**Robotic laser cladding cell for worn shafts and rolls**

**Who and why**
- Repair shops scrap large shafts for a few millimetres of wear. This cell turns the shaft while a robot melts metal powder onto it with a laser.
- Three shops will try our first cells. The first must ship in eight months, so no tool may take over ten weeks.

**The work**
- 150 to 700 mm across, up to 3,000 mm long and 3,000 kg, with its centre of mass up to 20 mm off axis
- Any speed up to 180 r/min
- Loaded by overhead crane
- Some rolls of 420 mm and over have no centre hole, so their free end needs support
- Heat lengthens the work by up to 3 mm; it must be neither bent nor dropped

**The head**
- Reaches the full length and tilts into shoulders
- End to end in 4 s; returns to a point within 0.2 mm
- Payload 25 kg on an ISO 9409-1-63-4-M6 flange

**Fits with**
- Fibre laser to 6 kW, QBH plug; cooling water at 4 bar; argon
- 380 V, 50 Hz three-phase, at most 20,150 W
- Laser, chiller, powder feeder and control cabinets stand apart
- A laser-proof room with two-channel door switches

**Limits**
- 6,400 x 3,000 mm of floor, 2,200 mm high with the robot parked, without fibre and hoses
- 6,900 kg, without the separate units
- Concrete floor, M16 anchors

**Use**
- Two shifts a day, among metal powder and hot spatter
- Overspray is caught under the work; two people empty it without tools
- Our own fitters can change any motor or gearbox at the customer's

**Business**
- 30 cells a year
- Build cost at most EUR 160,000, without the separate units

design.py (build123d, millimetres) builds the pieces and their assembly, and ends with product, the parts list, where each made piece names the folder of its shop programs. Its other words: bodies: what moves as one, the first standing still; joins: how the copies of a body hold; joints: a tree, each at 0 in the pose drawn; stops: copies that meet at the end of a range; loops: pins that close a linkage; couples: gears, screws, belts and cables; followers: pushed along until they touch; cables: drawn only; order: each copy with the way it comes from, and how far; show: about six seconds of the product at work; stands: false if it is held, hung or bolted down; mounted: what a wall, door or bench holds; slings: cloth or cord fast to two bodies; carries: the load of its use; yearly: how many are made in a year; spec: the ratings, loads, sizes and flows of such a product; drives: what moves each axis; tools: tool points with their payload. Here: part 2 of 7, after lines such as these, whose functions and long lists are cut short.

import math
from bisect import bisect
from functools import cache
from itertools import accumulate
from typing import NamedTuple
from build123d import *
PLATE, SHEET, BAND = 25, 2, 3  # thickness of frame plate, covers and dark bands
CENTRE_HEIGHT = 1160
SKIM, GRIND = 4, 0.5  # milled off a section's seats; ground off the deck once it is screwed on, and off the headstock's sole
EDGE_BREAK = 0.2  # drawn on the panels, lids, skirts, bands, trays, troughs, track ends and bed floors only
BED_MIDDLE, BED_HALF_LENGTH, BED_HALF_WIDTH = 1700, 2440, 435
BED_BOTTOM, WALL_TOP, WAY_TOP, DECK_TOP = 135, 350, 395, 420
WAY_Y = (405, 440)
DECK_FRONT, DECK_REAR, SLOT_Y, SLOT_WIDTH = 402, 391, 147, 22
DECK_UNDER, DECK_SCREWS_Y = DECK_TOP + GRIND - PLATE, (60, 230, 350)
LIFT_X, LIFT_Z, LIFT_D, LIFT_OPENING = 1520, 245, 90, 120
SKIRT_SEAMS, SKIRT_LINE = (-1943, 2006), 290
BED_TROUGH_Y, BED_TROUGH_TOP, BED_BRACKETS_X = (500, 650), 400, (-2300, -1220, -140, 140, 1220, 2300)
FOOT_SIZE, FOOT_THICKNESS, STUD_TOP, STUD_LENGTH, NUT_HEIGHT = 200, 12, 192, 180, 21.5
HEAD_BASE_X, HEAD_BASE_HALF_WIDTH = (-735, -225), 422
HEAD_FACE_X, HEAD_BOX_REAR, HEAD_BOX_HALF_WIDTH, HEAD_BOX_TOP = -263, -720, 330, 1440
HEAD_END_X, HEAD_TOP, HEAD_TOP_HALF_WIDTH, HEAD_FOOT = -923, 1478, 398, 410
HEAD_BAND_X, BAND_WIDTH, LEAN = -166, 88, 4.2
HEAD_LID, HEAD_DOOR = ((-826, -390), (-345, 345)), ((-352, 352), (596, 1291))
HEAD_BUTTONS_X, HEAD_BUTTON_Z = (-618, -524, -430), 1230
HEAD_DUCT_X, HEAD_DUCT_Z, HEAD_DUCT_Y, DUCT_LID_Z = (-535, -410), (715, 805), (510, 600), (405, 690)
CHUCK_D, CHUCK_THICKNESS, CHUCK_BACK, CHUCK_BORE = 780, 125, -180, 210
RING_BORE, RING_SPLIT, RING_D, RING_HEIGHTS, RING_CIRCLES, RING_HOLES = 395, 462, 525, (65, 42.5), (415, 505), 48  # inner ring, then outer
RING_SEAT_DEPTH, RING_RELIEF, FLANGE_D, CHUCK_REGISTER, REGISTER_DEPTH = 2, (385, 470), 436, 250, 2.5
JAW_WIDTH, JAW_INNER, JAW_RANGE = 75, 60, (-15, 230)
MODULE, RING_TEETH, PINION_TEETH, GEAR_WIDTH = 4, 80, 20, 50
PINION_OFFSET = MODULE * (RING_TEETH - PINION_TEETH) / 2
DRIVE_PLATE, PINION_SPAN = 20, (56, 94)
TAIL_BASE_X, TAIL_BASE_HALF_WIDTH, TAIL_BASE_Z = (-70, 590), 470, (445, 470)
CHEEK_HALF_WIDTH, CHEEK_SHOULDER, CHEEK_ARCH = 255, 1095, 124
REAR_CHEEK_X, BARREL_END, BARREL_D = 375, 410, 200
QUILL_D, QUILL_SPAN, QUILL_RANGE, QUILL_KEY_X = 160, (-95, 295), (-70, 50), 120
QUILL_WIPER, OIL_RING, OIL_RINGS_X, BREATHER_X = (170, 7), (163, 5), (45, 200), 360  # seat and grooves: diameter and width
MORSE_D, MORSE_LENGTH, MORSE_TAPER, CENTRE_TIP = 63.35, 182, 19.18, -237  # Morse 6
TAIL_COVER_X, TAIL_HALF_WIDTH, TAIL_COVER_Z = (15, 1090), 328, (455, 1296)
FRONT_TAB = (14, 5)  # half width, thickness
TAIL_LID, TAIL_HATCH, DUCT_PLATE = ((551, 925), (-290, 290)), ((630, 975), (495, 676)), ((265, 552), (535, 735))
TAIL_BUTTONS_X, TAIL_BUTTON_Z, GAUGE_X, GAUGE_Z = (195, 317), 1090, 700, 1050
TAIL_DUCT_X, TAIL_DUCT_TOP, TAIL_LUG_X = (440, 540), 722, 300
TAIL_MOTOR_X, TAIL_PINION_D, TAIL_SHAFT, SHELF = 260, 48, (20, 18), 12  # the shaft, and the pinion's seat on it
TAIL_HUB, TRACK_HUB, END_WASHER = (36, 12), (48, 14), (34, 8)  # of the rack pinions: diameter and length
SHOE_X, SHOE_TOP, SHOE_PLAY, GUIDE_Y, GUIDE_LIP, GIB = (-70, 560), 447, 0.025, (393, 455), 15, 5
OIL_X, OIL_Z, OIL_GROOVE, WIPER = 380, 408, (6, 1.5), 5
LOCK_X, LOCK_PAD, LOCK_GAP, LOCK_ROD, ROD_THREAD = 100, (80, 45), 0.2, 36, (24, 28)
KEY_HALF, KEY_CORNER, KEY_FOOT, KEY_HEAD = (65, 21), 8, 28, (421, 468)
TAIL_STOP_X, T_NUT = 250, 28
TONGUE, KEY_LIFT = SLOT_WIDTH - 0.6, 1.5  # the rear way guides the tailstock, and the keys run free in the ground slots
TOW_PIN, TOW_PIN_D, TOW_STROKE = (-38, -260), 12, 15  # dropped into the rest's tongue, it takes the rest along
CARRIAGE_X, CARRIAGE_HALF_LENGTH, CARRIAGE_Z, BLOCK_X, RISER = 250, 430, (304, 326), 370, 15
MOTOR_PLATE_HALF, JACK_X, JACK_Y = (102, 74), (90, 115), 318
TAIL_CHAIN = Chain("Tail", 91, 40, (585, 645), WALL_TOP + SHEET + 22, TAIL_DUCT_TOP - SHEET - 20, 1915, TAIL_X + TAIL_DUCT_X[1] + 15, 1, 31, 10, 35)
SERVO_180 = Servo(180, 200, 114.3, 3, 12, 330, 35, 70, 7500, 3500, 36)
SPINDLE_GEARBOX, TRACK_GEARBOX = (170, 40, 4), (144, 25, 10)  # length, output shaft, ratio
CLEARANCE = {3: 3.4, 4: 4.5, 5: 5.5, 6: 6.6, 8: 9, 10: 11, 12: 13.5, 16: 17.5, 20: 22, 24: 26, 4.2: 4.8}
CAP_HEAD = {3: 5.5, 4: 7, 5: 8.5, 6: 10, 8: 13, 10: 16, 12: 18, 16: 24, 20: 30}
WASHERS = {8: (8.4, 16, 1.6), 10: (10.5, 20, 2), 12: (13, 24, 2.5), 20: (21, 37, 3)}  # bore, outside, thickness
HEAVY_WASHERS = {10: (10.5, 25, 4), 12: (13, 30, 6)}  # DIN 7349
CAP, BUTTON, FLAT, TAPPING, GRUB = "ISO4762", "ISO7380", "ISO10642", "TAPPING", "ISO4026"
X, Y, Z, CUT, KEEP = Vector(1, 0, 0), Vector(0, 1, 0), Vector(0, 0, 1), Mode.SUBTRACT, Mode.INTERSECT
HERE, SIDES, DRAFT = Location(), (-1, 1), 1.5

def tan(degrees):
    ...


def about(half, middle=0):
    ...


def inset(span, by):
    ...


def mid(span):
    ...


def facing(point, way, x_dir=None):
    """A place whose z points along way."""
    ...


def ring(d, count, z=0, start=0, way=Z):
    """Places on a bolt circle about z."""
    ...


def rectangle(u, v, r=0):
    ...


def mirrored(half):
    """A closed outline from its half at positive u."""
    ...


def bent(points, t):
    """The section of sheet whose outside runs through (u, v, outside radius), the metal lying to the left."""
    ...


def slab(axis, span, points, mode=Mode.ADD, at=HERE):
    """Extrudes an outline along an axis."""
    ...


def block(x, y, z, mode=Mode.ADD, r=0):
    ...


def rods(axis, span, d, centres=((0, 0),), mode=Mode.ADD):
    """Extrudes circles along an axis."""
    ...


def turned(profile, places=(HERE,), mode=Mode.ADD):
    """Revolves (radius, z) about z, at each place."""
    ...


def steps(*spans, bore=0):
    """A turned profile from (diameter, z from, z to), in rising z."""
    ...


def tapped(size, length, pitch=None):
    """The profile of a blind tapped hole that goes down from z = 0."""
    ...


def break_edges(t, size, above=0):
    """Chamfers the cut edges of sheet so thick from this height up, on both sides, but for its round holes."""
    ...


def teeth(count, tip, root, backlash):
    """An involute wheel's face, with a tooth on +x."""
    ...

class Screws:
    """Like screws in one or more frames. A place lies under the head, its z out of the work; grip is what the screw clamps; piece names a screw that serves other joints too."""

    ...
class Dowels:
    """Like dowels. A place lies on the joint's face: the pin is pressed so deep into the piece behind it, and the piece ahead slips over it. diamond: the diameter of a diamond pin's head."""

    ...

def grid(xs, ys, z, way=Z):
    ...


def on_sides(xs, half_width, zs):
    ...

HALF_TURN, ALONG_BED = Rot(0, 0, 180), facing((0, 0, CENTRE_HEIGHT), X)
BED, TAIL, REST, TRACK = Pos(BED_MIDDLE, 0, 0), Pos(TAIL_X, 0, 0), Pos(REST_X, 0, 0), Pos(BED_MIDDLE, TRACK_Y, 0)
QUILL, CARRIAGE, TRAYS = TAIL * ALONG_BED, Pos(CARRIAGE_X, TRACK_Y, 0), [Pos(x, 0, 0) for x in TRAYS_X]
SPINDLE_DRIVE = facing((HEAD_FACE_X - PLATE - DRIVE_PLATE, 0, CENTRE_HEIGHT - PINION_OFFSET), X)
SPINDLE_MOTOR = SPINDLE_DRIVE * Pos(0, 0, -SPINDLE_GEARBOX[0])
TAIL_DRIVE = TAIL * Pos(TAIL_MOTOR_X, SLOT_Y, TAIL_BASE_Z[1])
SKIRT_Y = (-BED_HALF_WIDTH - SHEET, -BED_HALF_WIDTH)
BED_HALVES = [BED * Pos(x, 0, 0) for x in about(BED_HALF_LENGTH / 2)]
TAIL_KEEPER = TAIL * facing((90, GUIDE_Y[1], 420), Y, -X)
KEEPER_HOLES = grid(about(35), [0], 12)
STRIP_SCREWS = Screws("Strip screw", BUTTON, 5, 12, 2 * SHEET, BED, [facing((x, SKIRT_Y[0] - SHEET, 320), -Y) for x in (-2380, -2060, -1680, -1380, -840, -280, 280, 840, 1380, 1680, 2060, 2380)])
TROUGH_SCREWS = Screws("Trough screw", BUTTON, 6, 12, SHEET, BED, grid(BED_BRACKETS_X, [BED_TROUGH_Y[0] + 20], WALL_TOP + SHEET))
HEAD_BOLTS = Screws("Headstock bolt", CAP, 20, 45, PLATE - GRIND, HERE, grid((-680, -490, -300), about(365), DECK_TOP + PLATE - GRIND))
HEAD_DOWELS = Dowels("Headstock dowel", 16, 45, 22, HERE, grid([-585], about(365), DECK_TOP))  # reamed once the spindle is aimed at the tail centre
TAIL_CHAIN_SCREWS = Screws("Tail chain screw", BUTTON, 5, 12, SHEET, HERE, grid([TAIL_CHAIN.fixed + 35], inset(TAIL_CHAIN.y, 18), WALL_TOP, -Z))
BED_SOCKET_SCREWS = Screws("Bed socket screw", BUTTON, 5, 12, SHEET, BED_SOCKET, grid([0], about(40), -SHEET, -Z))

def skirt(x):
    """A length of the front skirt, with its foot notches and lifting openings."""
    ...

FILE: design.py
def make_long_skirt(edge=EDGE_BREAK):
    with BuildPart() as sheet:
        skirt(inset(SKIRT_SEAMS, 1.5))
        break_edges(SHEET, edge)
    return sheet.part


def make_end_skirt(edge=EDGE_BREAK):
    with BuildPart() as sheet:
        skirt((SKIRT_SEAMS[1] + 1.5, BED_HALF_LENGTH))
        break_edges(SHEET, edge)
    return sheet.part


def make_apron(edge=EDGE_BREAK):
    left = HEAD_END_X - BED_MIDDLE + SHEET
    with BuildPart() as sheet:
        skirt((left, SKIRT_SEAMS[0] - 1.5))
        block((left, -BED_HALF_LENGTH - 4), SKIRT_Y, (SKIRT_LINE, HEAD_FOOT))
        break_edges(SHEET, edge)
    return sheet.part


def make_long_strip(edge=EDGE_BREAK):
    with BuildPart() as strip:
        block(about(LIFT_X - LIFT_OPENING / 2), (SKIRT_Y[0] - SHEET, SKIRT_Y[0]), (SKIRT_LINE, WALL_TOP - 2))
        STRIP_SCREWS.clear()
        break_edges(SHEET, edge)
    return strip.part


def make_end_strip(edge=EDGE_BREAK):
    with BuildPart() as strip:
        block((LIFT_X + LIFT_OPENING / 2, BED_HALF_LENGTH), (SKIRT_Y[0] - SHEET, SKIRT_Y[0]), (SKIRT_LINE, WALL_TOP - 2))
        STRIP_SCREWS.clear()
        break_edges(SHEET, edge)
    return strip.part


def make_bed_bracket():
    with BuildPart() as bracket:
        block(about(15), (BED_HALF_WIDTH, BED_TROUGH_Y[1]), (WALL_TOP - 30, WALL_TOP))
        TROUGH_SCREWS.tap(BED * Pos(BED_BRACKETS_X[0], 0, 0))
    return bracket.part


def channel(y, z, t, inner=1):
    """The section of a trough, bent at so many thicknesses."""
    return bent([(y[0], z[1]), (y[0], z[0], t + inner * t), (y[1], z[0], t + inner * t), (y[1], z[1])], t)


def make_bed_trough(edge=EDGE_BREAK):
    with BuildPart() as trough:
        slab(X, about(BED_HALF_LENGTH / 2 - 0.5), channel(BED_TROUGH_Y, (WALL_TOP, BED_TROUGH_TOP), SHEET, 1.5))
        TROUGH_SCREWS.clear(BED_HALVES[0])
        BED_SOCKET_SCREWS.clear(BED_HALVES[0])
        TAIL_CHAIN_SCREWS.clear(BED_HALVES[1])
        break_edges(SHEET, edge)
    return trough.part


def make_keeper():
    with BuildPart() as keeper:
        block(about(65), (-40, 20), (0, 12), r=8)
        turned(steps((CLEARANCE[8], -12, 0)), KEEPER_HOLES, CUT)
    return keeper.part


def make_foot_plate():
    with BuildPart() as plate:
        block(about(FOOT_SIZE / 2), about(FOOT_SIZE / 2), (0, FOOT_THICKNESS), r=8)
        rods(Z, (0, FOOT_THICKNESS), CLEARANCE[16], [(x, y) for x in about(75) for y in about(75)], CUT)  # M16 anchors
    return plate.part


FOOT_PAD = [(12, FOOT_THICKNESS), (50, FOOT_THICKNESS), (50, 34), (47, 37), (27, 37), (27, 70), (25, 72), (12, 72)]


def make_foot_pad():
    with BuildPart() as pad:
        turned(FOOT_PAD)
    return pad.part


def make_stud():
    with BuildPart() as stud:
        rods(Z, (-STUD_LENGTH, 0), 24)
    return stud.part


NUTS = {6: (10, 5.2), 8: (13, 6.8), 12: (18, 6), 16: (24, 8), 24: (36, NUT_HEIGHT)}  # across flats, height; M12 and M16 are thin nuts


def make_nut(size=24):
    r, flat, height = size / 2, NUTS[size][0] / 2, NUTS[size][1]
    corner, chamfer_height = 1.17 * flat, size / 10
    with BuildPart() as nut:
        with BuildSketch():
            RegularPolygon(flat, 6, major_radius=False)
        extrude(amount=height)
        turned([(r, 0), (flat, 0), (corner, chamfer_height), (corner, height - chamfer_height), (flat, height), (r, height)], mode=KEEP)
    return nut.part


# ---------------------------------------------------------------- servos and gearboxes

def servo_holes(servo):
    return ring(servo.circle, 4, -servo.frame / 10, 45, -Z)


def servo_screws(name, servo, frame, piece=None):
    return Screws(name, CAP, servo.screw, {12: 35, 8: 25, 6: 20, 5: 14}[servo.screw], servo.frame / 10, frame, servo_holes(servo), piece)


def plug_height(servo):
    return max(10, round(0.12 * servo.frame))


def shaft_key(d, z, play=0, mode=Mode.ADD):
    """A parallel key, or with play its keyway."""
    block((0, d / 2 + round(d / 12) + play), about(round(d / 7) + play / 2), z, mode)


@cache
def make_servo(servo):
    half, flange_t, tail = servo.frame / 2, servo.frame / 10, -0.78 * servo.length
    notch = servo.circle / 2 / math.sqrt(2) - CAP_HEAD[servo.screw] / 2 - 1
    with BuildPart() as case:
        block(about(half), about(half), (tail, 0))
        rods(Z, (tail, 0), servo.circle + CAP_HEAD[servo.screw] + 3, mode=KEEP)
        for x in SIDES:
            for y in SIDES:
                block(about(half / 2, x * (notch + half / 2)), about(half / 2, y * (notch + half / 2)), (tail, -flange_t), CUT, 3)
        rods(Z, (0, servo.pilot_length), servo.pilot - 0.03)
        turned([(0, tail), (0.66 * half, tail), (0.66 * half, 4 - servo.length), (0.66 * half - 4, -servo.length), (0, -servo.length)])  # encoder
        block((0, half + plug_height(servo)), about(0.25 * half), (0.97 * -servo.length, tail))  # plug
        turned(steps((0.55 * servo.frame + 1, tail + flange_t - 0.1, 0.1 - 2 * flange_t), (servo.shaft + 0.1, 0.1 - 2 * flange_t, servo.pilot_length)), mode=CUT)
        turned(steps((CLEARANCE[servo.screw], -flange_t, 0)), servo_holes(servo), CUT)
    return case.part


@cache
def make_rotor(servo):
    flange_t = servo.frame / 10
    with BuildPart() as rotor:
        turned(steps((0.55 * servo.frame, flange_t - 0.78 * servo.length, -2 * flange_t), (servo.shaft, -2 * flange_t, servo.shaft_length)))
        shaft_key(servo.shaft, (8, servo.shaft_length - 2))
    return rotor.part


def input_gear(servo, *spans):
    """A reducer's first gear, keyed on the servo's shaft; its teeth and any clamp screw are not drawn."""
    turned(steps(*spans))
    rods(Z, (0, servo.shaft_length + 1), servo.shaft, mode=CUT)
    shaft_key(servo.shaft, (0, servo.shaft_length + 1), 0.1, CUT)


def planetary_case(servo, length, shaft, mount, motor, frame):
    half = servo.frame / 2
    block(about(0.93 * half), about(0.93 * half), (-22, 0), r=10)
    block(about(half), about(half), (-length, 28 - length), r=14)
    turned(steps((0.78 * servo.frame, -length, 0), (0.7 * servo.frame, 0, DRIVE_PLATE - 2)))
    seat = servo.pilot_length + 1 - length
    turned(steps((servo.pilot, -length, seat), (servo.shaft + 17, seat, servo.shaft_length + 6 - length),
                 (0.55 * servo.frame + 0.2, servo.shaft_length + 6 - length, -9.9), (shaft + 10.1, -9.9, DRIVE_PLATE)), mode=CUT)
    mount.tap()
    motor.tap(frame)


def planetary_output(servo, length, shaft, seat):
    turned(steps((0.55 * servo.frame, servo.shaft_length + 6.1 - length, -10), (shaft + 10, -10, seat[0]), (shaft, *seat)))
    shaft_key(shaft, inset(seat, 3))


def planetary_input(servo):
    input_gear(servo, (servo.shaft + 16, servo.pilot_length + 2, servo.shaft_length + 5.5))


# ---------------------------------------------------------------- headstock

HEAD_BASE_TOP, FACE_BACK, RING_BACK = DECK_TOP + PLATE - GRIND, HEAD_FACE_X - PLATE, HEAD_FACE_X - RING_SEAT_DEPTH
DRIVE_Z, FLANGE_BACK = CENTRE_HEIGHT - PINION_OFFSET, CHUCK_BACK - PLATE + 2 * REGISTER_DEPTH
FLANGE_Z = (FLANGE_BACK - REGISTER_DEPTH, CHUCK_BACK + REGISTER_DEPTH)
HOOD_FOOT_Y, HOOD_KNEE = HEAD_BASE_HALF_WIDTH + SHEET, 460
HOOD_SLOPE = math.degrees(math.atan((HOOD_FOOT_Y - HEAD_TOP_HALF_WIDTH) / (HEAD_TOP - HOOD_KNEE)))
LEANING = Pos(HEAD_BAND_X, 0, HEAD_FOOT) * Rot(0, -LEAN, 0) * Pos(0, 0, -HEAD_FOOT)


def hood_side(x, z, side=-1, out=0):
    """A place on the headstock hood's sloping side."""
    y = HOOD_FOOT_Y - (z - HOOD_KNEE) * tan(HOOD_SLOPE)
    return facing((x, side * y, z), (0, side, tan(HOOD_SLOPE))) * Pos(0, 0, out)


def band_middle(z):
    return HEAD_BAND_X - BAND_WIDTH / 2 - (z - HEAD_FOOT) * tan(LEAN)


HEAD_OPENING, HEAD_GROMMET = (45, 32), hood_side(mid(HEAD_DUCT_X), mid(HEAD_DUCT_Z), 1)
HEAD_BUTTONS = [hood_side(x, HEAD_BUTTON_Z) for x in HEAD_BUTTONS_X]
TAIL_BUTTONS = [TAIL * facing((x, -TAIL_HALF_WIDTH, TAIL_BUTTON_Z), -Y) for x in TAIL_BUTTONS_X]
RING_BOLTS = Screws("Slewing ring bolt", CAP, 8, 55, RING_HEIGHTS[1], ALONG_BED, ring(RING_CIRCLES[1], RING_HOLES, RING_BACK + RING_HEIGHTS[1], 180 / RING_HOLES))
FLANGE_SCREWS = Screws("Flange screw", CAP, 8, 70, 56, ALONG_BED, ring(RING_CIRCLES[0], RING_HOLES, FLANGE_BACK - 56, 0, -Z))
GEAR_SCREWS = Screws("Ring gear screw", CAP, 10, 55, 39, ALONG_BED, ring(365, 8, FLANGE_Z[0] - 39, 0, -Z))
CHUCK_BOLTS = Screws("Chuck bolt", CAP, 16, 160, 142, ALONG_BED, ring(300, 4, CHUCK_BACK + 142, 30) + ring(300, 4, CHUCK_BACK + 142, 60))
FLANGE_PLUGS = Screws("Flange plug", GRUB, 8, 12, 0, ALONG_BED, ring(160, 4, FLANGE_Z[1]))  # the teeth are greased through these
DRIVE_PLATE_SCREWS = Screws("Drive plate screw", CAP, 12, 45, DRIVE_PLATE + HEAVY_WASHERS[12][2], SPINDLE_DRIVE, grid(about(125), about(60), -HEAVY_WASHERS[12][2], -Z))
DRIVE_PLATE_DOWELS = Dowels("Dowel", 10, 40, 20, SPINDLE_DRIVE, grid(about(125), [0], DRIVE_PLATE, -Z))  # reamed once the backlash is set; they take the tooth force
SPINDLE_GEARBOX_SCREWS = Screws("Spindle gearbox screw", FLAT, 10, 35, DRIVE_PLATE - 0.3, SPINDLE_DRIVE, grid(about(68), about(68), DRIVE_PLATE - 0.3))
SPINDLE_MOTOR_SCREWS = servo_screws("Spindle motor screw", SERVO_180, SPINDLE_MOTOR)
PINION_SCREWS = Screws("Pinion screw", FLAT, 10, 30, 10.5, SPINDLE_DRIVE, grid([0], [0], PINION_SPAN[1] + 10))
MESH_SCREWS = Screws("Mesh screw", CAP, 12, 50, 7, HERE, [  # they set the backlash of the spindle's and the track's pinion
    facing((FACE_BACK - DRIVE_PLATE / 2 - 2, 0, DRIVE_Z - 142), -Z), CARRIAGE * facing((JACK_X[0] - 7, JACK_Y, CARRIAGE_Z[1] + DRIVE_PLATE / 2 + 2), -X)])
HEAD_HOOD_SCREWS = Screws("Head hood screw", BUTTON, 6, 12, SHEET, HERE, on_sides((-600, -390), HOOD_FOOT_Y, [DECK_TOP + PLATE / 2]))
HEAD_BAND_SCREWS = Screws("Head band screw", TAPPING, 4.2, 9.5, BAND, HERE, [hood_side(band_middle(z), z, side, BAND) for side in SIDES for z in (520, 1350)])
HEAD_LID_SCREWS = Screws("Head lid screw", TAPPING, 4.2, 9.5, SHEET, HERE, grid(inset(HEAD_LID[0], 12), inset(HEAD_LID[1], 20), HEAD_TOP + SHEET))
HEAD_DOOR_SCREWS = Screws("Head door screw", TAPPING, 4.2, 9.5, SHEET, HERE, [facing((HEAD_END_X - SHEET, y, z), -X) for y in inset(HEAD_DOOR[0], 12) for z in inset(HEAD_DOOR[1], 12)])
DUCT_LID_SCREWS = Screws("Duct lid screw", TAPPING, 4.2, 9.5, SHEET, HERE, [facing((x, HEAD_DUCT_Y[1] + SHEET, z), Y) for x in inset(HEAD_DUCT_X, 14) for z in inset(DUCT_LID_Z, 12)])


def make_head_base(stock=0):
    with BuildPart() as base:
        block(HEAD_BASE_X, about(HEAD_BASE_HALF_WIDTH), (DECK_TOP - stock, HEAD_BASE_TOP))
        if not stock:
            HEAD_BOLTS.clear()
            HEAD_DOWELS.slip(HERE, PLATE)
            HEAD_HOOD_SCREWS.tap()
    return base.part


def make_head_face(blank=False):
    x = (FACE_BACK, HEAD_FACE_X)
    with BuildPart() as face:
        slab(X, x, mirrored([(HEAD_BOX_HALF_WIDTH, HEAD_BASE_TOP), (HEAD_BOX_HALF_WIDTH, HEAD_BOX_TOP)]))
        rods(X, x, 130, [(0, DRIVE_Z)], CUT)
        if not blank:
            turned(steps((RING_RELIEF[1], RING_BACK - RING_SEAT_DEPTH, RING_BACK), (RING_D, RING_BACK, HEAD_FACE_X), bore=RING_RELIEF[0]), [ALONG_BED], CUT)  # relief under the inner ring; seat and register of the outer
            RING_BOLTS.tap(HERE)
            DRIVE_PLATE_SCREWS.tap(HERE, PLATE)
            DRIVE_PLATE_DOWELS.seat(HERE, PLATE)
    return face.part


def make_head_side():
    with BuildPart() as side:
        block((HEAD_BOX_REAR, FACE_BACK), about(PLATE / 2), (HEAD_BASE_TOP, HEAD_BOX_TOP - PLATE))
        rods(Y, about(PLATE), 160, [(mid(HEAD_DUCT_X), mid(HEAD_DUCT_Z))], CUT)
    return side.part


def make_head_top():
    with BuildPart() as top:
        block((HEAD_BOX_REAR, FACE_BACK), about(HEAD_BOX_HALF_WIDTH), (HEAD_BOX_TOP - PLATE, HEAD_BOX_TOP))
    return top.part


def make_head_brace():
    with BuildPart() as brace:
        block((HEAD_BOX_REAR, HEAD_BOX_REAR + PLATE), about(HEAD_BOX_HALF_WIDTH - PLATE), (HEAD_BASE_TOP, 850))
    return brace.part


def make_head_rib():
    with BuildPart() as rib:
        slab(Y, about(10), [(0, 0), (33, 0), (33, 25), (12, 70), (0, 70)])
    return rib.part


def make_mesh_lug():  # carries the screw that sets the backlash
    with BuildPart() as lug:
        block((FACE_BACK - 30, FACE_BACK), about(20), (DRIVE_Z - 135, DRIVE_Z - 110))
        MESH_SCREWS.tap(through=PLATE)
    return lug.part


def ball_track(play):
    r, middle = RING_SPLIT / 2 - play, RING_BACK + RING_HEIGHTS[1] / 2
    return [(r, RING_BACK), (r, middle - 10), (r + 10, middle), (r, middle + 10)]


def make_slewing_outer():
    r, front = RING_D / 2 - 0.05, RING_BACK + RING_HEIGHTS[1]
    with BuildPart() as outer:
        turned([*ball_track(0), (RING_SPLIT / 2, front), (r, front), (r, RING_BACK + 0.5), (r - 0.5, RING_BACK)])
        RING_BOLTS.clear()
    return outer.part


def make_slewing_inner():
    front = RING_BACK + RING_HEIGHTS[0]
    with BuildPart() as inner:
        turned([(RING_BORE / 2, RING_BACK), *ball_track(0.1), (RING_SPLIT / 2 - 0.1, front), (RING_BORE / 2, front)])
        FLANGE_SCREWS.clear(sunk=RING_HEIGHTS[0])
    return inner.part


def make_ring_gear():  # the bearing's bore centres it
    pitch, back = MODULE * RING_TEETH / 2, FLANGE_Z[0] - GEAR_WIDTH
    with BuildPart() as gear:
        rods(Z, (back, FLANGE_Z[0]), RING_BORE - 0.06)
        extrude(Pos(0, 0, back) * teeth(RING_TEETH, pitch + 1.25 * MODULE, pitch - 0.9 * MODULE, -0.1), GEAR_WIDTH, dir=Z, mode=CUT)
        GEAR_SCREWS.clear(sunk=GEAR_WIDTH)
    return gear.part


def make_chuck_flange(blank=False):  # it closes the gear room, and centres the chuck on the ring
    with BuildPart() as disc:
        turned(steps((FLANGE_D, *FLANGE_Z)))
        if not blank:
            turned(steps((RING_D, FLANGE_Z[0], FLANGE_BACK), bore=RING_BORE - 0.06), mode=CUT)
            turned(steps((RING_D, CHUCK_BACK, FLANGE_Z[1]), bore=CHUCK_REGISTER - 0.06), mode=CUT)
            for screws in (FLANGE_SCREWS, GEAR_SCREWS, CHUCK_BOLTS, FLANGE_PLUGS):
                screws.tap(through=PLATE)
    return disc.part


def jaw_section(play):
    w = JAW_WIDTH / 2 + play
    return mirrored([(w, 1), (w, -15 + play), (w + 10, -15 + play), (w + 10, -35 - play)])


def make_chuck():
    r = CHUCK_D / 2
    with BuildPart() as chuck:
        turned([(CHUCK_BORE / 2, CHUCK_BACK), (200, CHUCK_BACK), (200, -CHUCK_THICKNESS), (r - 4, -CHUCK_THICKNESS), (r, 4 - CHUCK_THICKNESS), (r, -4), (r - 4, 0), (CHUCK_BORE / 2, 0)])
        rods(Z, (CHUCK_BACK, CHUCK_BACK + 5), CHUCK_REGISTER, mode=CUT)
        for quarter in range(4):
            turn = Rot(0, 0, 90 * quarter)
            slab(X, (0, r), jaw_section(0.05), CUT, turn)
            slab(Z, (-50, -30), rectangle((JAW_INNER + JAW_RANGE[0] + 70, JAW_INNER + JAW_RANGE[1] + 90), about(12)), CUT, turn)  # the jaw's nut runs here
        sockets = [Rot(0, 0, 90 * quarter) * facing((r, 0, -72), X) for quarter in range(4)]
        turned([(26, -14), (33, -14), (33, 1), (26, 1)], sockets, CUT)
        for socket in sockets:
            slab(Z, (-22, 1), rectangle(about(11), about(11)), CUT, socket)
        CHUCK_BOLTS.clear(sunk=40)
    return chuck.part


def make_jaw():
    a = JAW_INNER
    with BuildPart() as jaw:
        slab(X, (a, a + 315), jaw_section(0))
        slab(Y, about(JAW_WIDTH / 2), [(a, 0), (a, 92), (a + 125, 92), (a + 125, 60), (a + 225, 60), (a + 225, 28), (a + 315, 28), (a + 315, 0)])
        slab(Z, (-40, 100), [(a + 400, -60), (a + 400, 60), (a + 55, 60), (a, 8), (a, -8), (a + 55, -60)], KEEP)
        block((a + 70, a + 90), about(11.5), (-49, -30))
    return jaw.part


def make_drive_plate():
    with BuildPart() as plate:
        block(about(150), about(92), (0, DRIVE_PLATE), r=10)
        rods(Z, (0, DRIVE_PLATE), 0.7 * SERVO_180.frame + 0.4, mode=CUT)
        turned(steps((15, -DRIVE_PLATE_SCREWS.grip, 0)), DRIVE_PLATE_SCREWS.places, CUT)  # play to set the mesh
        DRIVE_PLATE_DOWELS.slip(SPINDLE_DRIVE)
        SPINDLE_GEARBOX_SCREWS.clear()
    return plate.part


def make_spindle_gearbox():
    with BuildPart() as case:
        planetary_case(SERVO_180, *SPINDLE_GEARBOX[:2], SPINDLE_GEARBOX_SCREWS, SPINDLE_MOTOR_SCREWS, SPINDLE_DRIVE)
    return case.part


def make_spindle_gearbox_output():
    with BuildPart() as output:
        planetary_output(SERVO_180, *SPINDLE_GEARBOX[:2], (PINION_SPAN[0], PINION_SPAN[1] - 0.5))
        PINION_SCREWS.tap()
    return output.part


def make_spindle_gearbox_input():
    with BuildPart() as sun:
        planetary_input(SERVO_180)
    return sun.part


def make_spindle_pinion():
    pitch, d = MODULE * PINION_TEETH / 2, SPINDLE_GEARBOX[1]
    with BuildPart() as pinion:
        extrude(Pos(0, 0, PINION_SPAN[0]) * teeth(PINION_TEETH, pitch + MODULE, pitch - 1.25 * MODULE, 0.1), PINION_SPAN[1] - PINION_SPAN[0], dir=Z)
        rods(Z, PINION_SPAN, d + 0.02, mode=CUT)
        shaft_key(d, PINION_SPAN, 0.1, CUT)
    return pinion.part


def make_pinion_washer():
    with BuildPart() as washer:
        rods(Z, (PINION_SPAN[1], PINION_SPAN[1] + 10), 58)
        PINION_SCREWS.clear()
    return washer.part


def head_section(out=0, foot=HEAD_FOOT):
    """The outside of the headstock hood, grown by out, from the rear foot over the top."""
    y = HOOD_FOOT_Y + out
    return mirrored([(y, foot), (y, HOOD_KNEE + out * tan(HOOD_SLOPE / 2), 2 * SHEET + out), (HEAD_TOP_HALF_WIDTH + out * tan(45 - HOOD_SLOPE / 2), HEAD_TOP + out, 40 + out)])


def make_head_hood():
    with BuildPart() as hood:
        slab(X, (HEAD_END_X + SHEET, HEAD_BAND_X), bent(head_section(), SHEET))
        slab(X, (-8, 200), rectangle(about(500), (0, 1600)), CUT, LEANING)
        block(inset(HEAD_LID[0], 25), inset(HEAD_LID[1], 35), (HEAD_TOP - 5, HEAD_TOP), CUT, 15)
        slab(Z, about(5), rectangle(*map(about, HEAD_OPENING), 10), CUT, HEAD_GROMMET)
        block(HEAD_DUCT_X, (0, 500), (0, HEAD_DUCT_Z[0] - 5), CUT)  # the notch behind the duct
        turned(steps((22.4, -5, 5)), HEAD_BUTTONS, CUT)
        HEAD_HOOD_SCREWS.clear()
        HEAD_BAND_SCREWS.tap(through=SHEET)
        HEAD_LID_SCREWS.tap(through=SHEET)
    return hood.part


def make_head_end(edge=EDGE_BREAK):
    x, y = (HEAD_END_X, HEAD_END_X + SHEET), BED_HALF_WIDTH + SHEET
    with BuildPart() as panel:
        slab(X, x, head_section())
        block(x, about(y), (BED_BOTTOM, HEAD_FOOT))
        slab(X, x, rectangle(inset(HEAD_DOOR[0], 25), inset(HEAD_DOOR[1], 25), 15), CUT)
        HEAD_DOOR_SCREWS.tap(through=SHEET)
        break_edges(SHEET, edge)
    return panel.part


def make_head_gusset():
    with BuildPart() as gusset:
        slab(Y, about(SHEET / 2), [(0, BED_BOTTOM), (25, BED_BOTTOM), (130, 300), (60, HEAD_FOOT - 2), (0, HEAD_FOOT - 2)])
    return gusset.part


def make_head_front():
    """The leaning panel behind the chuck, drawn upright."""
    stretch = lambda z: HEAD_FOOT + (z - HEAD_FOOT + 7 * tan(LEAN)) / math.cos(math.radians(LEAN))
    with BuildPart() as panel:
        slab(X, (-8, -6), [(y, stretch(z), *r) for y, z, *r in head_section(0, DECK_TOP + 2)])
        slab(X, (-8, -6), rectangle(about(275), (0, stretch(CENTRE_HEIGHT + 275)), 275), CUT)
    return panel.part


def make_head_band(edge=EDGE_BREAK):
    with BuildPart() as band:
        slab(X, (HEAD_BAND_X - 200, HEAD_BAND_X), bent(head_section(BAND), BAND))
        slab(X, (-BAND_WIDTH, 0), rectangle(about(500), (0, 1600)), KEEP, LEANING)
        HEAD_BAND_SCREWS.clear()
        break_edges(BAND, edge)
    return band.part


def make_head_lid(edge=EDGE_BREAK):
    with BuildPart() as lid:
        block(*HEAD_LID, (HEAD_TOP, HEAD_TOP + SHEET), r=6)
        HEAD_LID_SCREWS.clear()
        break_edges(SHEET, edge)
    return lid.part


def make_head_door(edge=EDGE_BREAK):
    with BuildPart() as door:
        slab(X, (HEAD_END_X - SHEET, HEAD_END_X), rectangle(*HEAD_DOOR, 6))
        HEAD_DOOR_SCREWS.clear()
        break_edges(SHEET, edge)
    return door.part


def head_duct_back(out):
    root = hood_side(0, HEAD_DUCT_Z[1] + out, 1).position.Y
    return [(HEAD_DUCT_Y[1] + out, BED_TROUGH_TOP + 2), (HEAD_DUCT_Y[1] + out, HEAD_DUCT_Z[1] + out, 100 + out), (root, HEAD_DUCT_Z[1] + out)]


def make_duct_back():
    with BuildPart() as back:
        slab(X, HEAD_DUCT_X, bent(head_duct_back(0), SHEET))
        slab(Y, about(5, HEAD_DUCT_Y[1]), rectangle(inset(HEAD_DUCT_X, 26), inset(DUCT_LID_Z, 26), 10), CUT)
        DUCT_LID_SCREWS.tap(through=SHEET)
    return back.part


def make_duct_lid(edge=EDGE_BREAK):
    with BuildPart() as lid:
        slab(Y, (HEAD_DUCT_Y[1], HEAD_DUCT_Y[1] + SHEET), rectangle(inset(HEAD_DUCT_X, 2), DUCT_LID_Z, 4))
        DUCT_LID_SCREWS.clear()
        break_edges(SHEET, edge)
    return lid.part


def make_duct_cheek():
    root = hood_side(0, HEAD_DUCT_Z[0], 1).position.Y
    with BuildPart() as cheek:
        slab(X, about(SHEET / 2), [*head_duct_back(-SHEET), (root, HEAD_DUCT_Z[0]), (HEAD_DUCT_Y[0], HEAD_DUCT_Z[0], 20), (HEAD_DUCT_Y[0], BED_TROUGH_TOP + 2)])
    return cheek.part


def make_grommet(opening, t):  # lines a cable opening in sheet so thick
    grown = lambda by: rectangle(*(about(half + by) for half in opening), 10 + by)
    with BuildPart() as grommet:
        for z, by in (((-t - 2, -t), 5), ((-t, 0), 0), ((0, 2), 5)):
            slab(Z, z, grown(by))
        slab(Z, (-t - 2, 2), grown(-2), CUT)
    return grommet.part


def make_stop_button():
    with BuildPart() as button:
        turned([(0, -45), (9, -45), (9, -16), (11, -16), (11, 0), (15, 0), (15, 5), (9, 5), (9, 11), (17, 11), (17, 18, 4), (0, 20)])
    return button.part


def make_push_button():
    with BuildPart() as button:
        turned([(0, -45), (9, -45), (9, -16), (11, -16), (11, 0), (14, 0), (13, 6), (10, 6), (10, 9), (0, 9)])
    return button.part


def make_button_nut():
    with BuildPart() as nut:
        turned(steps((30, -SHEET - 6, -SHEET), bore=22))
    return nut.part

# ---------------------------------------------------------------- tailstock

TAIL_FLOOR, GAUGE = TAIL_BASE_Z[1], TAIL * facing((GAUGE_X, -TAIL_HALF_WIDTH, GAUGE_Z), -Y)
SHOE_HOLES_X, GIB_Y, LIP_Z = (20, 260, 500), WAY_Y[1] + GIB, (WAY_TOP - GUIDE_LIP, WAY_TOP)
WIPERS = [TAIL * facing((x, y, WAY_TOP), X * way, Y * way) for y in about(mid(WAY_Y)) for x, way in zip(SHOE_X, SIDES)]
NIPPLES = [TAIL * facing((OIL_X, y, OIL_Z), Y * side) for side, y in zip(SIDES, (-WAY_Y[1], GUIDE_Y[1]))]
# One switch sees the rest ahead, the other the stop screw's head behind
TAIL_SWITCHES = [TAIL * facing((TAIL_BASE_X[0] + 22, 0, TAIL_BASE_Z[0]), -Z), TAIL * facing((TAIL_STOP_X - 32, 40 - SLOT_Y, TAIL_BASE_Z[0]), -Z, Y)]
SWITCH_LEAD = 100  # from a switch's middle to its cable's hole
PUMP = TAIL * Pos(870, 0, TAIL_FLOOR + SHELF)
# Oiled, the quill drags with 4.5 kN under the rated work: it yields at 24.5 kN at most, before the locks slip.
OILER, OILER_SIZE = TAIL * Pos(650, -255, TAIL_FLOOR + SHELF), (80, 70, 170)  # filled through the front hatch
OIL_PORTS, BREATHER = [QUILL * facing((-BARREL_D / 2, 0, x), -X) for x in OIL_RINGS_X], QUILL * facing((0, BARREL_D / 2, BREATHER_X), Y)
TAIL_LEANING = Pos(TAIL_COVER_X[1], 0, TAIL_COVER_Z[0]) * Rot(0, -LEAN, 0) * Pos(0, 0, -TAIL_COVER_Z[0])

SHOE_SCREWS = Screws("Shoe screw", CAP, 12, 45, TAIL_FLOOR - SHOE_TOP, TAIL, grid(SHOE_HOLES_X, about(mid(WAY_Y)), TAIL_FLOOR))
GIB_SCREWS = Screws("Gib screw", GRUB, 6, 20, 8.5, TAIL, [facing((x, GUIDE_Y[1] + 8.5, mid(LIP_Z)), Y) for x in (-30, 245, 520)])
WIPER_SCREWS = Screws("Wiper screw", CAP, 4, 12, WIPER, WIPERS, grid(about(10), [14], WIPER))
TAIL_SWITCH_SCREWS = Screws("Tail switch screw", CAP, 4, 20, 12, TAIL_SWITCHES, grid([6], about(8), 12))
LOCKS, TAIL_STOP = [TAIL * Pos(LOCK_X, y, 0) for y in about(SLOT_Y)], TAIL * Pos(TAIL_STOP_X, -SLOT_Y, 0)
T_NUT_Z, WASHER, KEY_SHOULDER = about(T_NUT / 2, DECK_UNDER), WASHERS[20][2], DECK_UNDER - KEY_LIFT
LOCK_SCREWS = Screws("Lock screw", CAP, 8, 30, 12, LOCKS, grid(about(54), about(54), TAIL_FLOOR + 12))
STOP_SCREW = Screws("Stop screw", CAP, 20, 40, DECK_TOP + WASHER - T_NUT_Z[1], TAIL_STOP, grid([0], [0], DECK_TOP + WASHER))  # catches a lock pad past the end of travel
TAIL_KEEPER_SCREWS = Screws("Tail keeper screw", CAP, 8, 25, 12, TAIL_KEEPER, KEEPER_HOLES, "Keeper screw")
TAIL_MOTOR_SCREWS = Screws("Tail motor screw", CAP, 8, 25, 12, TAIL_DRIVE, grid(about(58), about(58), 12))
BARREL_SCREWS = Screws("Barrel screw", CAP, 8, 35, 20, QUILL, ring(221, 8, -20, 22.5, -Z))
NOSE_SCREWS = Screws("Nose screw", CAP, 8, 30, 16, QUILL, ring(135, 6, QUILL_SPAN[0] - 16, 0, -Z))
QUILL_KEY = Screws("Quill key", GRUB, 16, 40, 10, QUILL, [facing((0, BARREL_D / 2 + 10, QUILL_KEY_X), Y)])
CYLINDER_SCREWS = Screws("Cylinder screw", CAP, 10, 45, 25, QUILL, ring(180, 6, BARREL_END + 25))
SHELF_SCREWS = Screws("Shelf screw", CAP, 12, 35, SHELF, TAIL, grid((480, 560), about(230), TAIL_FLOOR + SHELF))
PUMP_SCREWS = Screws("Pump screw", CAP, 8, 16, 6, PUMP, grid(about(130), about(225), 6) + [PUMP.inverse() * OILER * place for place in grid(about(25), [OILER_SIZE[1] / 2 + 12], 6)])
FRONT_TABS = [facing((TAIL_COVER_X[0] + SHEET, side * (TAIL_HALF_WIDTH - SHEET - FRONT_TAB[0]), z), X) for side in SIDES for z in (530, 857)]
TAIL_HOOD_SCREWS = Screws("Tail hood screw", BUTTON, 5, 12, SHEET, TAIL, on_sides((610, 960), TAIL_HALF_WIDTH, [TAIL_FLOOR + SHELF / 2]) + [tab * facing((0, 0, -SHEET), -Z) for tab in FRONT_TABS])
TAIL_BAND_SCREWS = Screws("Tail band screw", TAPPING, 4.2, 9.5, BAND, TAIL, [TAIL_LEANING * place for place in on_sides([-BAND_WIDTH / 2], TAIL_HALF_WIDTH + BAND, (530, 1200))])
TAIL_LID_SCREWS = Screws("Tail lid screw", TAPPING, 4.2, 9.5, SHEET, TAIL, grid(inset(TAIL_LID[0], 12), inset(TAIL_LID[1], 15), TAIL_COVER_Z[1] + SHEET))
HATCHES = [TAIL * facing((mid(TAIL_HATCH[0]), side * TAIL_HALF_WIDTH, mid(TAIL_HATCH[1])), Y * side) for side in SIDES]
HATCH_SIZE = [about((b - a) / 2) for a, b in TAIL_HATCH]
HATCH_SCREWS = Screws("Hatch screw", TAPPING, 4.2, 9.5, SHEET, HATCHES, grid(inset(HATCH_SIZE[0], 12), [0], SHEET))
GAUGE_SCREWS = Screws("Gauge screw", TAPPING, 4.2, 9.5, 3, GAUGE, ring(106, 3, 3, 90))
DUCT_PLATE_SCREWS = Screws("Duct plate screw", TAPPING, 4.2, 9.5, SHEET, TAIL, [facing((x, TAIL_HALF_WIDTH + SHEET, z), Y) for x, z in ((279, 549), (279, 721), (425, 721), (515, 541))])
DUCT_CHAIN_SCREWS = Screws("Duct chain screw", BUTTON, 5, 12, SHEET, TAIL, grid([TAIL_DUCT_X[1] - 22], inset(TAIL_CHAIN.y, 18), TAIL_DUCT_TOP), "Tail chain screw")


def make_tail_base(blank=False):
    with BuildPart() as base:
        block(TAIL_BASE_X, about(TAIL_BASE_HALF_WIDTH), TAIL_BASE_Z, r=10)
        rods(Z, TAIL_BASE_Z, 62, [(TAIL_MOTOR_X, SLOT_Y)], CUT)  # play to set the mesh
        for y in about(SLOT_Y):
            slab(Z, TAIL_BASE_Z, key_plan(1), CUT, Pos(LOCK_X, y, 0))
        turned(steps((25, -PLATE, 0)), [TAIL.inverse() * switch * Pos(SWITCH_LEAD, 0) for switch in TAIL_SWITCHES], CUT)
        if not blank:
            for side in SIDES:  # the shoes' seats; the rear one's shoulder sets the guide in line with the barrel
                block(inset(TAIL_BASE_X, -1), sorted((side * GUIDE_Y[0], side * 500)), (TAIL_BASE_Z[0], SHOE_TOP), CUT)
            SHOE_SCREWS.clear()
            rods(Z, TAIL_BASE_Z, PLUNGER_THREAD[0], [TOW_PIN], CUT)
            TAIL_SWITCH_SCREWS.tap(TAIL)
            for screws in (LOCK_SCREWS, TAIL_MOTOR_SCREWS, SHELF_SCREWS):
                screws.tap(TAIL, PLATE)
    return base.part


def shoe_holes(side, nipple):
    """A shoe's threads, and the oil way from its nipple to the groove in its sole."""
    y, (width, depth) = side * mid(WAY_Y), OIL_GROOVE
    reach = abs(nipple.position.Y - y) + 4
    block(inset(SHOE_X, 30), about(width / 2, y), (WAY_TOP - 1, WAY_TOP + depth), CUT, width / 2)
    rods(Z, (WAY_TOP, OIL_Z), 3.5, [(OIL_X, y)], CUT)
    turned([(0, 0), (3, 0), (3, -8), (2.5, -8), (2.5, -reach), (0, -reach - 1.5)], [TAIL.inverse() * nipple], CUT)
    SHOE_SCREWS.tap()
    WIPER_SCREWS.tap(TAIL)


def make_shoe():
    with BuildPart() as shoe:
        block(SHOE_X, (-WAY_Y[1], -WAY_Y[0]), (WAY_TOP, SHOE_TOP))
        shoe_holes(-1, NIPPLES[0])
    return shoe.part


def make_guide_shoe():  # it straddles the rear way
    with BuildPart() as shoe:
        block(SHOE_X, GUIDE_Y, (LIP_Z[0], SHOE_TOP))
        block(SHOE_X, (WAY_Y[0] - SHOE_PLAY, GIB_Y), LIP_Z, CUT)
        shoe_holes(1, NIPPLES[1])
        GIB_SCREWS.tap(through=GUIDE_Y[1] - GIB_Y)
        TAIL_KEEPER_SCREWS.tap(TAIL)
    return shoe.part


def make_gib():  # it hangs on its screws' tips, which take up wear
    with BuildPart() as gib:
        block(inset(SHOE_X, 5), (WAY_Y[1] + SHOE_PLAY, GIB_Y + SHOE_PLAY - 0.5), inset(LIP_Z, 0.5))
        turned(steps((6.1, -GIB_SCREWS.length, 0)), GIB_SCREWS.places, CUT)
    return gib.part


def make_wiper():
    with BuildPart() as wiper:
        block(about((WAY_Y[1] - WAY_Y[0]) / 2), (0, 22), (0, WIPER))
        WIPER_SCREWS.clear()
    return wiper.part


NIPPLE = [(0, -5.5), (3, -5.5), (3, 0), (4, 0), (4, 3), (2.4, 4), (2.4, 6), (3.25, 7.5), (2.2, 10), (0, 10)]  # DIN 71412


def make_oil_nipple():
    with BuildPart() as nipple:
        turned(NIPPLE)
    return nipple.part


def make_tail_switch():  # it looks along -x
    with BuildPart() as switch:
        block(about(20), about(13), (0, 12), r=2)
        TAIL_SWITCH_SCREWS.clear()
    return switch.part


def key_plan(play=0):
    return rectangle(*(about(half + play) for half in KEY_HALF), KEY_CORNER + play)


def make_t_key():
    length, width = map(about, KEY_HALF)
    with BuildPart() as key:
        block(length, width, (KEY_SHOULDER - KEY_FOOT, KEY_HEAD[0]))
        slab(Z, KEY_HEAD, key_plan())
        for side in SIDES:
            block(length, sorted((side * TONGUE / 2, side * KEY_HALF[1])), (KEY_SHOULDER, KEY_HEAD[0]), CUT)
        turned(tapped(ROD_THREAD[0], ROD_THREAD[1] + 5), [Pos(0, 0, KEY_HEAD[1])], CUT)
    return key.part


def make_lock_pad():
    z = (DECK_TOP + LOCK_GAP, TAIL_BASE_Z[0])
    with BuildPart() as pad:
        block(*map(about, LOCK_PAD), z)
        slab(Z, z, key_plan(0.2), CUT)
    return pad.part


LOCK_PISTON, LOCK_TOP = (TAIL_FLOOR + 20, TAIL_FLOOR + 50), TAIL_FLOOR + 150
STROKE_SWITCH = Pos(48, 0, LOCK_TOP + 25)  # on while the piston stands at the key's lift


def make_lock_cylinder():
    with BuildPart() as cylinder:
        block(about(66), about(66), (TAIL_FLOOR, TAIL_FLOOR + 12), r=8)
        rods(Z, (TAIL_FLOOR, LOCK_TOP), 130)
        turned(steps((LOCK_ROD + 0.1, TAIL_FLOOR, LOCK_PISTON[0]), (100, LOCK_PISTON[0], LOCK_PISTON[1] + 2 * KEY_LIFT), (LOCK_ROD + 0.1, LOCK_PISTON[1] + 2 * KEY_LIFT, LOCK_TOP)), mode=CUT)
        turned(steps((12, -25, 0)), [STROKE_SWITCH])
        LOCK_SCREWS.clear()
    return cylinder.part


def make_lock_rod():  # by its square its shoulder is drawn on to the key with 120 kN, so that a clamping adds only 60 MPa in the thread
    with BuildPart() as rod:
        turned(steps((ROD_THREAD[0], KEY_HEAD[1] - ROD_THREAD[1], KEY_HEAD[1]), (LOCK_ROD, KEY_HEAD[1], LOCK_PISTON[0]), (99.9, *LOCK_PISTON), (LOCK_ROD, LOCK_PISTON[1], LOCK_TOP + 5)))
        block(about(12), about(12), (LOCK_TOP + 5, LOCK_TOP + 25))
    return rod.part


PLUNGER, PLUNGER_THREAD, PLUNGER_TOP, PLUNGER_COLLAR = TAIL * Pos(*TOW_PIN, TAIL_FLOOR), (20, 22), 10, (-2, 5)


def make_plunger():
    (size, length), low, high = PLUNGER_THREAD, PLUNGER_COLLAR[0] - TOW_STROKE, PLUNGER_COLLAR[1]
    with BuildPart() as plunger:
        with BuildSketch():
            RegularPolygon(12, 6, major_radius=False)
        extrude(amount=PLUNGER_TOP)
        rods(Z, (-length, 0), size)
        turned(steps((TOW_PIN_D + 0.06, -length, low), (15.1, low, high), (TOW_PIN_D + 0.06, high, PLUNGER_TOP)), mode=CUT)
    return plunger.part


def make_tow_pin():
    r, knob = TOW_PIN_D / 2, PLUNGER_TOP + TOW_STROKE
    with BuildPart() as pin:
        turned([(0, -PLATE), (r - 1, -PLATE), (r, 1 - PLATE), (r, knob), (11, knob), (11, knob + 14, 2), (16.5, knob + 18, 2), (16.5, knob + 26, 3), (0, knob + 26)])
        rods(Z, PLUNGER_COLLAR, 15)
    return pin.part


def make_t_nut():  # DIN 508, slot 22
    with BuildPart() as nut:
        slab(X, about(17.5), mirrored([(17.5, T_NUT_Z[0]), (17.5, DECK_UNDER), (TONGUE / 2, DECK_UNDER), (TONGUE / 2, T_NUT_Z[1])]))
        rods(Z, T_NUT_Z, 20, mode=CUT)
    return nut.part


def make_washer(bore, d, thickness):
    with BuildPart() as washer:
        turned(steps((d, 0, thickness), bore=bore))
    return washer.part


def cheek_outline(out):
    w, arch = CHEEK_HALF_WIDTH + out, CHEEK_ARCH + out
    return mirrored([(w, TAIL_FLOOR - out), (w, CHEEK_SHOULDER + out, 25 + out), (arch, CHEEK_SHOULDER + out, 8 - out), (arch, CENTRE_HEIGHT + arch, arch)])


def make_tail_cheek(stock=0):  # both are bored in line after welding
    with BuildPart() as cheek:
        slab(X, (0, PLATE), cheek_outline(0))
        rods(X, (0, PLATE), BARREL_D - 2 * stock, [(0, CENTRE_HEIGHT)], CUT)
        BARREL_SCREWS.tap(TAIL, PLATE)
    return cheek.part


def make_tail_side():
    with BuildPart() as side:
        block((PLATE, REAR_CHEEK_X), about(PLATE / 2), (TAIL_FLOOR, 1040))
        rods(Y, about(PLATE), 160, [(TAIL_MOTOR_X, 800)], CUT)
    return side.part


def make_tail_lug():
    with BuildPart() as lug:
        slab(X, about(10), [(335, TAIL_FLOOR), (465, TAIL_FLOOR), (465, 540), (405, 655), (335, 655)])
        rods(X, about(10), 45, [(392, 550)], CUT)
    return lug.part


def make_tail_motor():  # its nose carries the output bearing just above the deck
    nose = DECK_TOP + 2 - TAIL_FLOOR
    with BuildPart() as case:
        block(about(72), about(72), (0, 12), r=10)
        turned(steps((60, nose, 0), (110, 0, 150), (130, 150, 330), (100, 330, 380)))
        turned(steps((20.1, nose, 19.9), (70.2, 19.9, 70.1)), mode=CUT)
        TAIL_MOTOR_SCREWS.clear()
    return case.part


TAIL_PINION_Z = (DECK_UNDER - TAIL_FLOOR - 21, DECK_UNDER - TAIL_FLOOR - 1)
TAIL_HUB_Z = (TAIL_PINION_Z[0] - TAIL_HUB[1], TAIL_PINION_Z[0])


def make_tail_motor_shaft():
    seat = (TAIL_HUB_Z[0] + 0.5, TAIL_PINION_Z[1])
    with BuildPart() as shaft:
        turned(steps((TAIL_SHAFT[1], *seat), (TAIL_SHAFT[0], seat[1], 20), (70, 20, 70)))
        shaft_key(TAIL_SHAFT[1], inset(seat, 2))
        END_SCREWS.tap(TAIL_DRIVE)
    return shaft.part


def rack_pinion(shaft, *spans):
    """A bought pinion with its hub, drawn to its pitch circle. An end screw holds it against its shaft's shoulder."""
    turned(steps(*spans, bore=shaft))
    shaft_key(shaft, (spans[0][1], spans[-1][2]), 0.1, CUT)


def make_end_washer():
    with BuildPart() as washer:
        rods(Z, (0, END_WASHER[1]), END_WASHER[0])
        END_SCREWS.clear()
    return washer.part


def make_tail_pinion():
    with BuildPart() as pinion:
        rack_pinion(TAIL_SHAFT[1], (TAIL_HUB[0], *TAIL_HUB_Z), (TAIL_PINION_D - 0.2, *TAIL_PINION_Z))
    return pinion.part


BARREL_OUTSIDE = [(120, -20), (120, 0), (BARREL_D / 2 - 0.04, 0), (BARREL_D / 2 - 0.04, BARREL_END - 1), (BARREL_D / 2 - 1.04, BARREL_END)]
WIPER_SEAT = (BARREL_OUTSIDE[0][1], BARREL_OUTSIDE[0][1] + QUILL_WIPER[1])


def make_barrel():
    with BuildPart() as barrel:
        turned([(QUILL_D / 2, -20), *BARREL_OUTSIDE, (QUILL_D / 2, BARREL_END)])
        BARREL_SCREWS.clear()
        CYLINDER_SCREWS.tap()
        QUILL_KEY.tap(through=22)
        turned(steps((QUILL_WIPER[0], *WIPER_SEAT)), mode=CUT)
        turned(steps((OIL_RING[0], *about(OIL_RING[1] / 2))), [Pos(0, 0, x) for x in OIL_RINGS_X], CUT)
        turned(steps((8, -22, 0)), [QUILL.inverse() * port for port in OIL_PORTS], CUT)
        turned(steps((10, -22, 0)), [QUILL.inverse() * BREATHER], CUT)
    return barrel.part


def make_quill_wiper():
    (front, back), r, lip = WIPER_SEAT, QUILL_WIPER[0] / 2 + 0.05, QUILL_D / 2 - 0.1
    with BuildPart() as wiper:
        turned([(r, front), (r, back), (lip + 2, back), (lip + 2, front + 2), (lip, front - 2), (lip, front - 3), (lip + 3, front)])
    return wiper.part


def make_oil_fitting():
    with BuildPart() as fitting:
        turned(steps((8, -8, 0), (11, 0, 16), bore=2))
    return fitting.part


def make_breather():  # the room behind the quill draws its air through this filter
    with BuildPart() as breather:
        turned(steps((10, -8, 0), (16, 0, 5), (13, 5, 16)))
        rods(Z, (-8, 13), 6, mode=CUT)
    return breather.part


def make_oiler():
    length, width, height = OILER_SIZE
    with BuildPart() as oiler:
        block(about(length / 2), about(width / 2), (0, height), r=8)
        block(about(length / 2), (0, width / 2 + 24), (0, PUMP_SCREWS.grip))
        rods(Y, (-width / 2 - 10, 0), 36, [(15, height - 45)])  # filler cap
        PUMP_SCREWS.clear(OILER)
    return oiler.part


MORSE = [(MORSE_D / 2, QUILL_SPAN[0]), ((MORSE_D - MORSE_LENGTH / MORSE_TAPER) / 2, QUILL_SPAN[0] + MORSE_LENGTH)]
QUILL_R, KEYWAY_Z = QUILL_D / 2 - 0.025, (QUILL_KEY_X - QUILL_RANGE[1] - 10, QUILL_KEY_X - QUILL_RANGE[0] + 10)


def make_quill():
    (front, rear), end = QUILL_SPAN, MORSE[1][1]
    with BuildPart() as quill:
        turned([MORSE[0], (QUILL_R, front), (QUILL_R, rear - 1), (QUILL_R - 1, rear), (0, rear), (0, end + 8), (25, end + 8), (25, end + 4), (28, end + 4), (28, end), MORSE[1]])
        turned(tapped(24, 42), [Pos(0, 0, rear)], CUT)
        slab(Y, (QUILL_R - 11, QUILL_R), rectangle(about(8.1), KEYWAY_Z, 8.1), CUT)
        NOSE_SCREWS.tap()
    return quill.part


NOSE_FLANGE = [(58, QUILL_SPAN[0]), (108, QUILL_SPAN[0]), (110, QUILL_SPAN[0] - 2), (110, QUILL_SPAN[0] - 23), (108, QUILL_SPAN[0] - 25),
               (88, QUILL_SPAN[0] - 25), (82, QUILL_SPAN[0] - 16), (58, QUILL_SPAN[0] - 16)]


def make_nose_flange():
    with BuildPart() as nose:
        turned(NOSE_FLANGE)
        NOSE_SCREWS.clear()
    return nose.part


def make_live_centre():
    with BuildPart() as centre:
        turned([(0, MORSE[1][1] - 4), (MORSE[1][0] + 2 / MORSE_TAPER, MORSE[1][1] - 4), MORSE[0], (MORSE_D / 2, -100), (52, -100), (52, -156), (46, -165), (0, -165)])
        turned(steps((56.1, -165, -150.1), (80.2, -150.1, -114.9)), mode=CUT)
    return centre.part


CENTRE_NUT = (QUILL_SPAN[0] - 40, QUILL_SPAN[0] - 1)


def make_centre_nut():  # run against the quill with a pin spanner, it draws the centre out of its taper
    with BuildPart() as nut:
        turned(steps((114, *CENTRE_NUT), bore=104))
        turned(steps((6.5, -4, 1)), [Rot(0, 0, 90 * k) * facing((57, 0, CENTRE_NUT[0] + 7), X) for k in range(4)], CUT)
    return nut.part


def make_centre_point():
    with BuildPart() as point:
        turned([(0, CENTRE_TIP), (28, CENTRE_TIP + 28 / tan(30)), (28, -150), (40, -150), (40, -115), (0, -115)])
    return point.part


PISTON_Z, CYLINDER_END, SENSOR_END = (570, 610), 690, 740


def make_cylinder():  # bore 80, stroke 120
    with BuildPart() as cylinder:
        turned(steps((QUILL_D - 0.1, BARREL_END - 6, BARREL_END), (BARREL_D, BARREL_END, BARREL_END + 25), (105, BARREL_END + 25, CYLINDER_END), (34, CYLINDER_END, SENSOR_END)))
        for z in (470, 670):
            block(about(58), about(58), about(22, z), r=10)
        turned(steps((45.1, BARREL_END - 6, PISTON_Z[0] + QUILL_RANGE[0]), (80, PISTON_Z[0] + QUILL_RANGE[0], PISTON_Z[1] + QUILL_RANGE[1])), mode=CUT)
        CYLINDER_SCREWS.clear()
    return cylinder.part


def make_piston_rod():
    with BuildPart() as piston:
        turned(steps((24, QUILL_SPAN[1] - 35, QUILL_SPAN[1]), (45, QUILL_SPAN[1], PISTON_Z[0]), (79.9, *PISTON_Z)))
    return piston.part


def make_shelf():
    with BuildPart() as shelf:
        block((440, TAIL_COVER_X[1] - 12), about(TAIL_HALF_WIDTH - SHEET), (TAIL_FLOOR, TAIL_FLOOR + SHELF))
        SHELF_SCREWS.clear()
        PUMP_SCREWS.tap(TAIL, SHELF)
        TAIL_HOOD_SCREWS.tap()
    return shelf.part


def make_pump():
    with BuildPart() as pump:
        block(about(160), about(245), (0, 6))
        block(about(160), about(200), (6, 230), r=15)
        rods(Z, (230, 470), 150, [(40, 90)])
        block((-120, -20), (-150, -30), (230, 340))
        turned([(0, 230), (16, 230), (16, 250), (55, 250, 35), (55, 390, 45), (0, 390)], [Pos(80, -110)])  # accumulator
        PUMP_SCREWS.clear()
    return pump.part


def tail_section(out=0, foot=TAIL_COVER_Z[0]):
    return mirrored([(TAIL_HALF_WIDTH + out, foot), (TAIL_HALF_WIDTH + out, TAIL_COVER_Z[1] + out, 30 + out)])
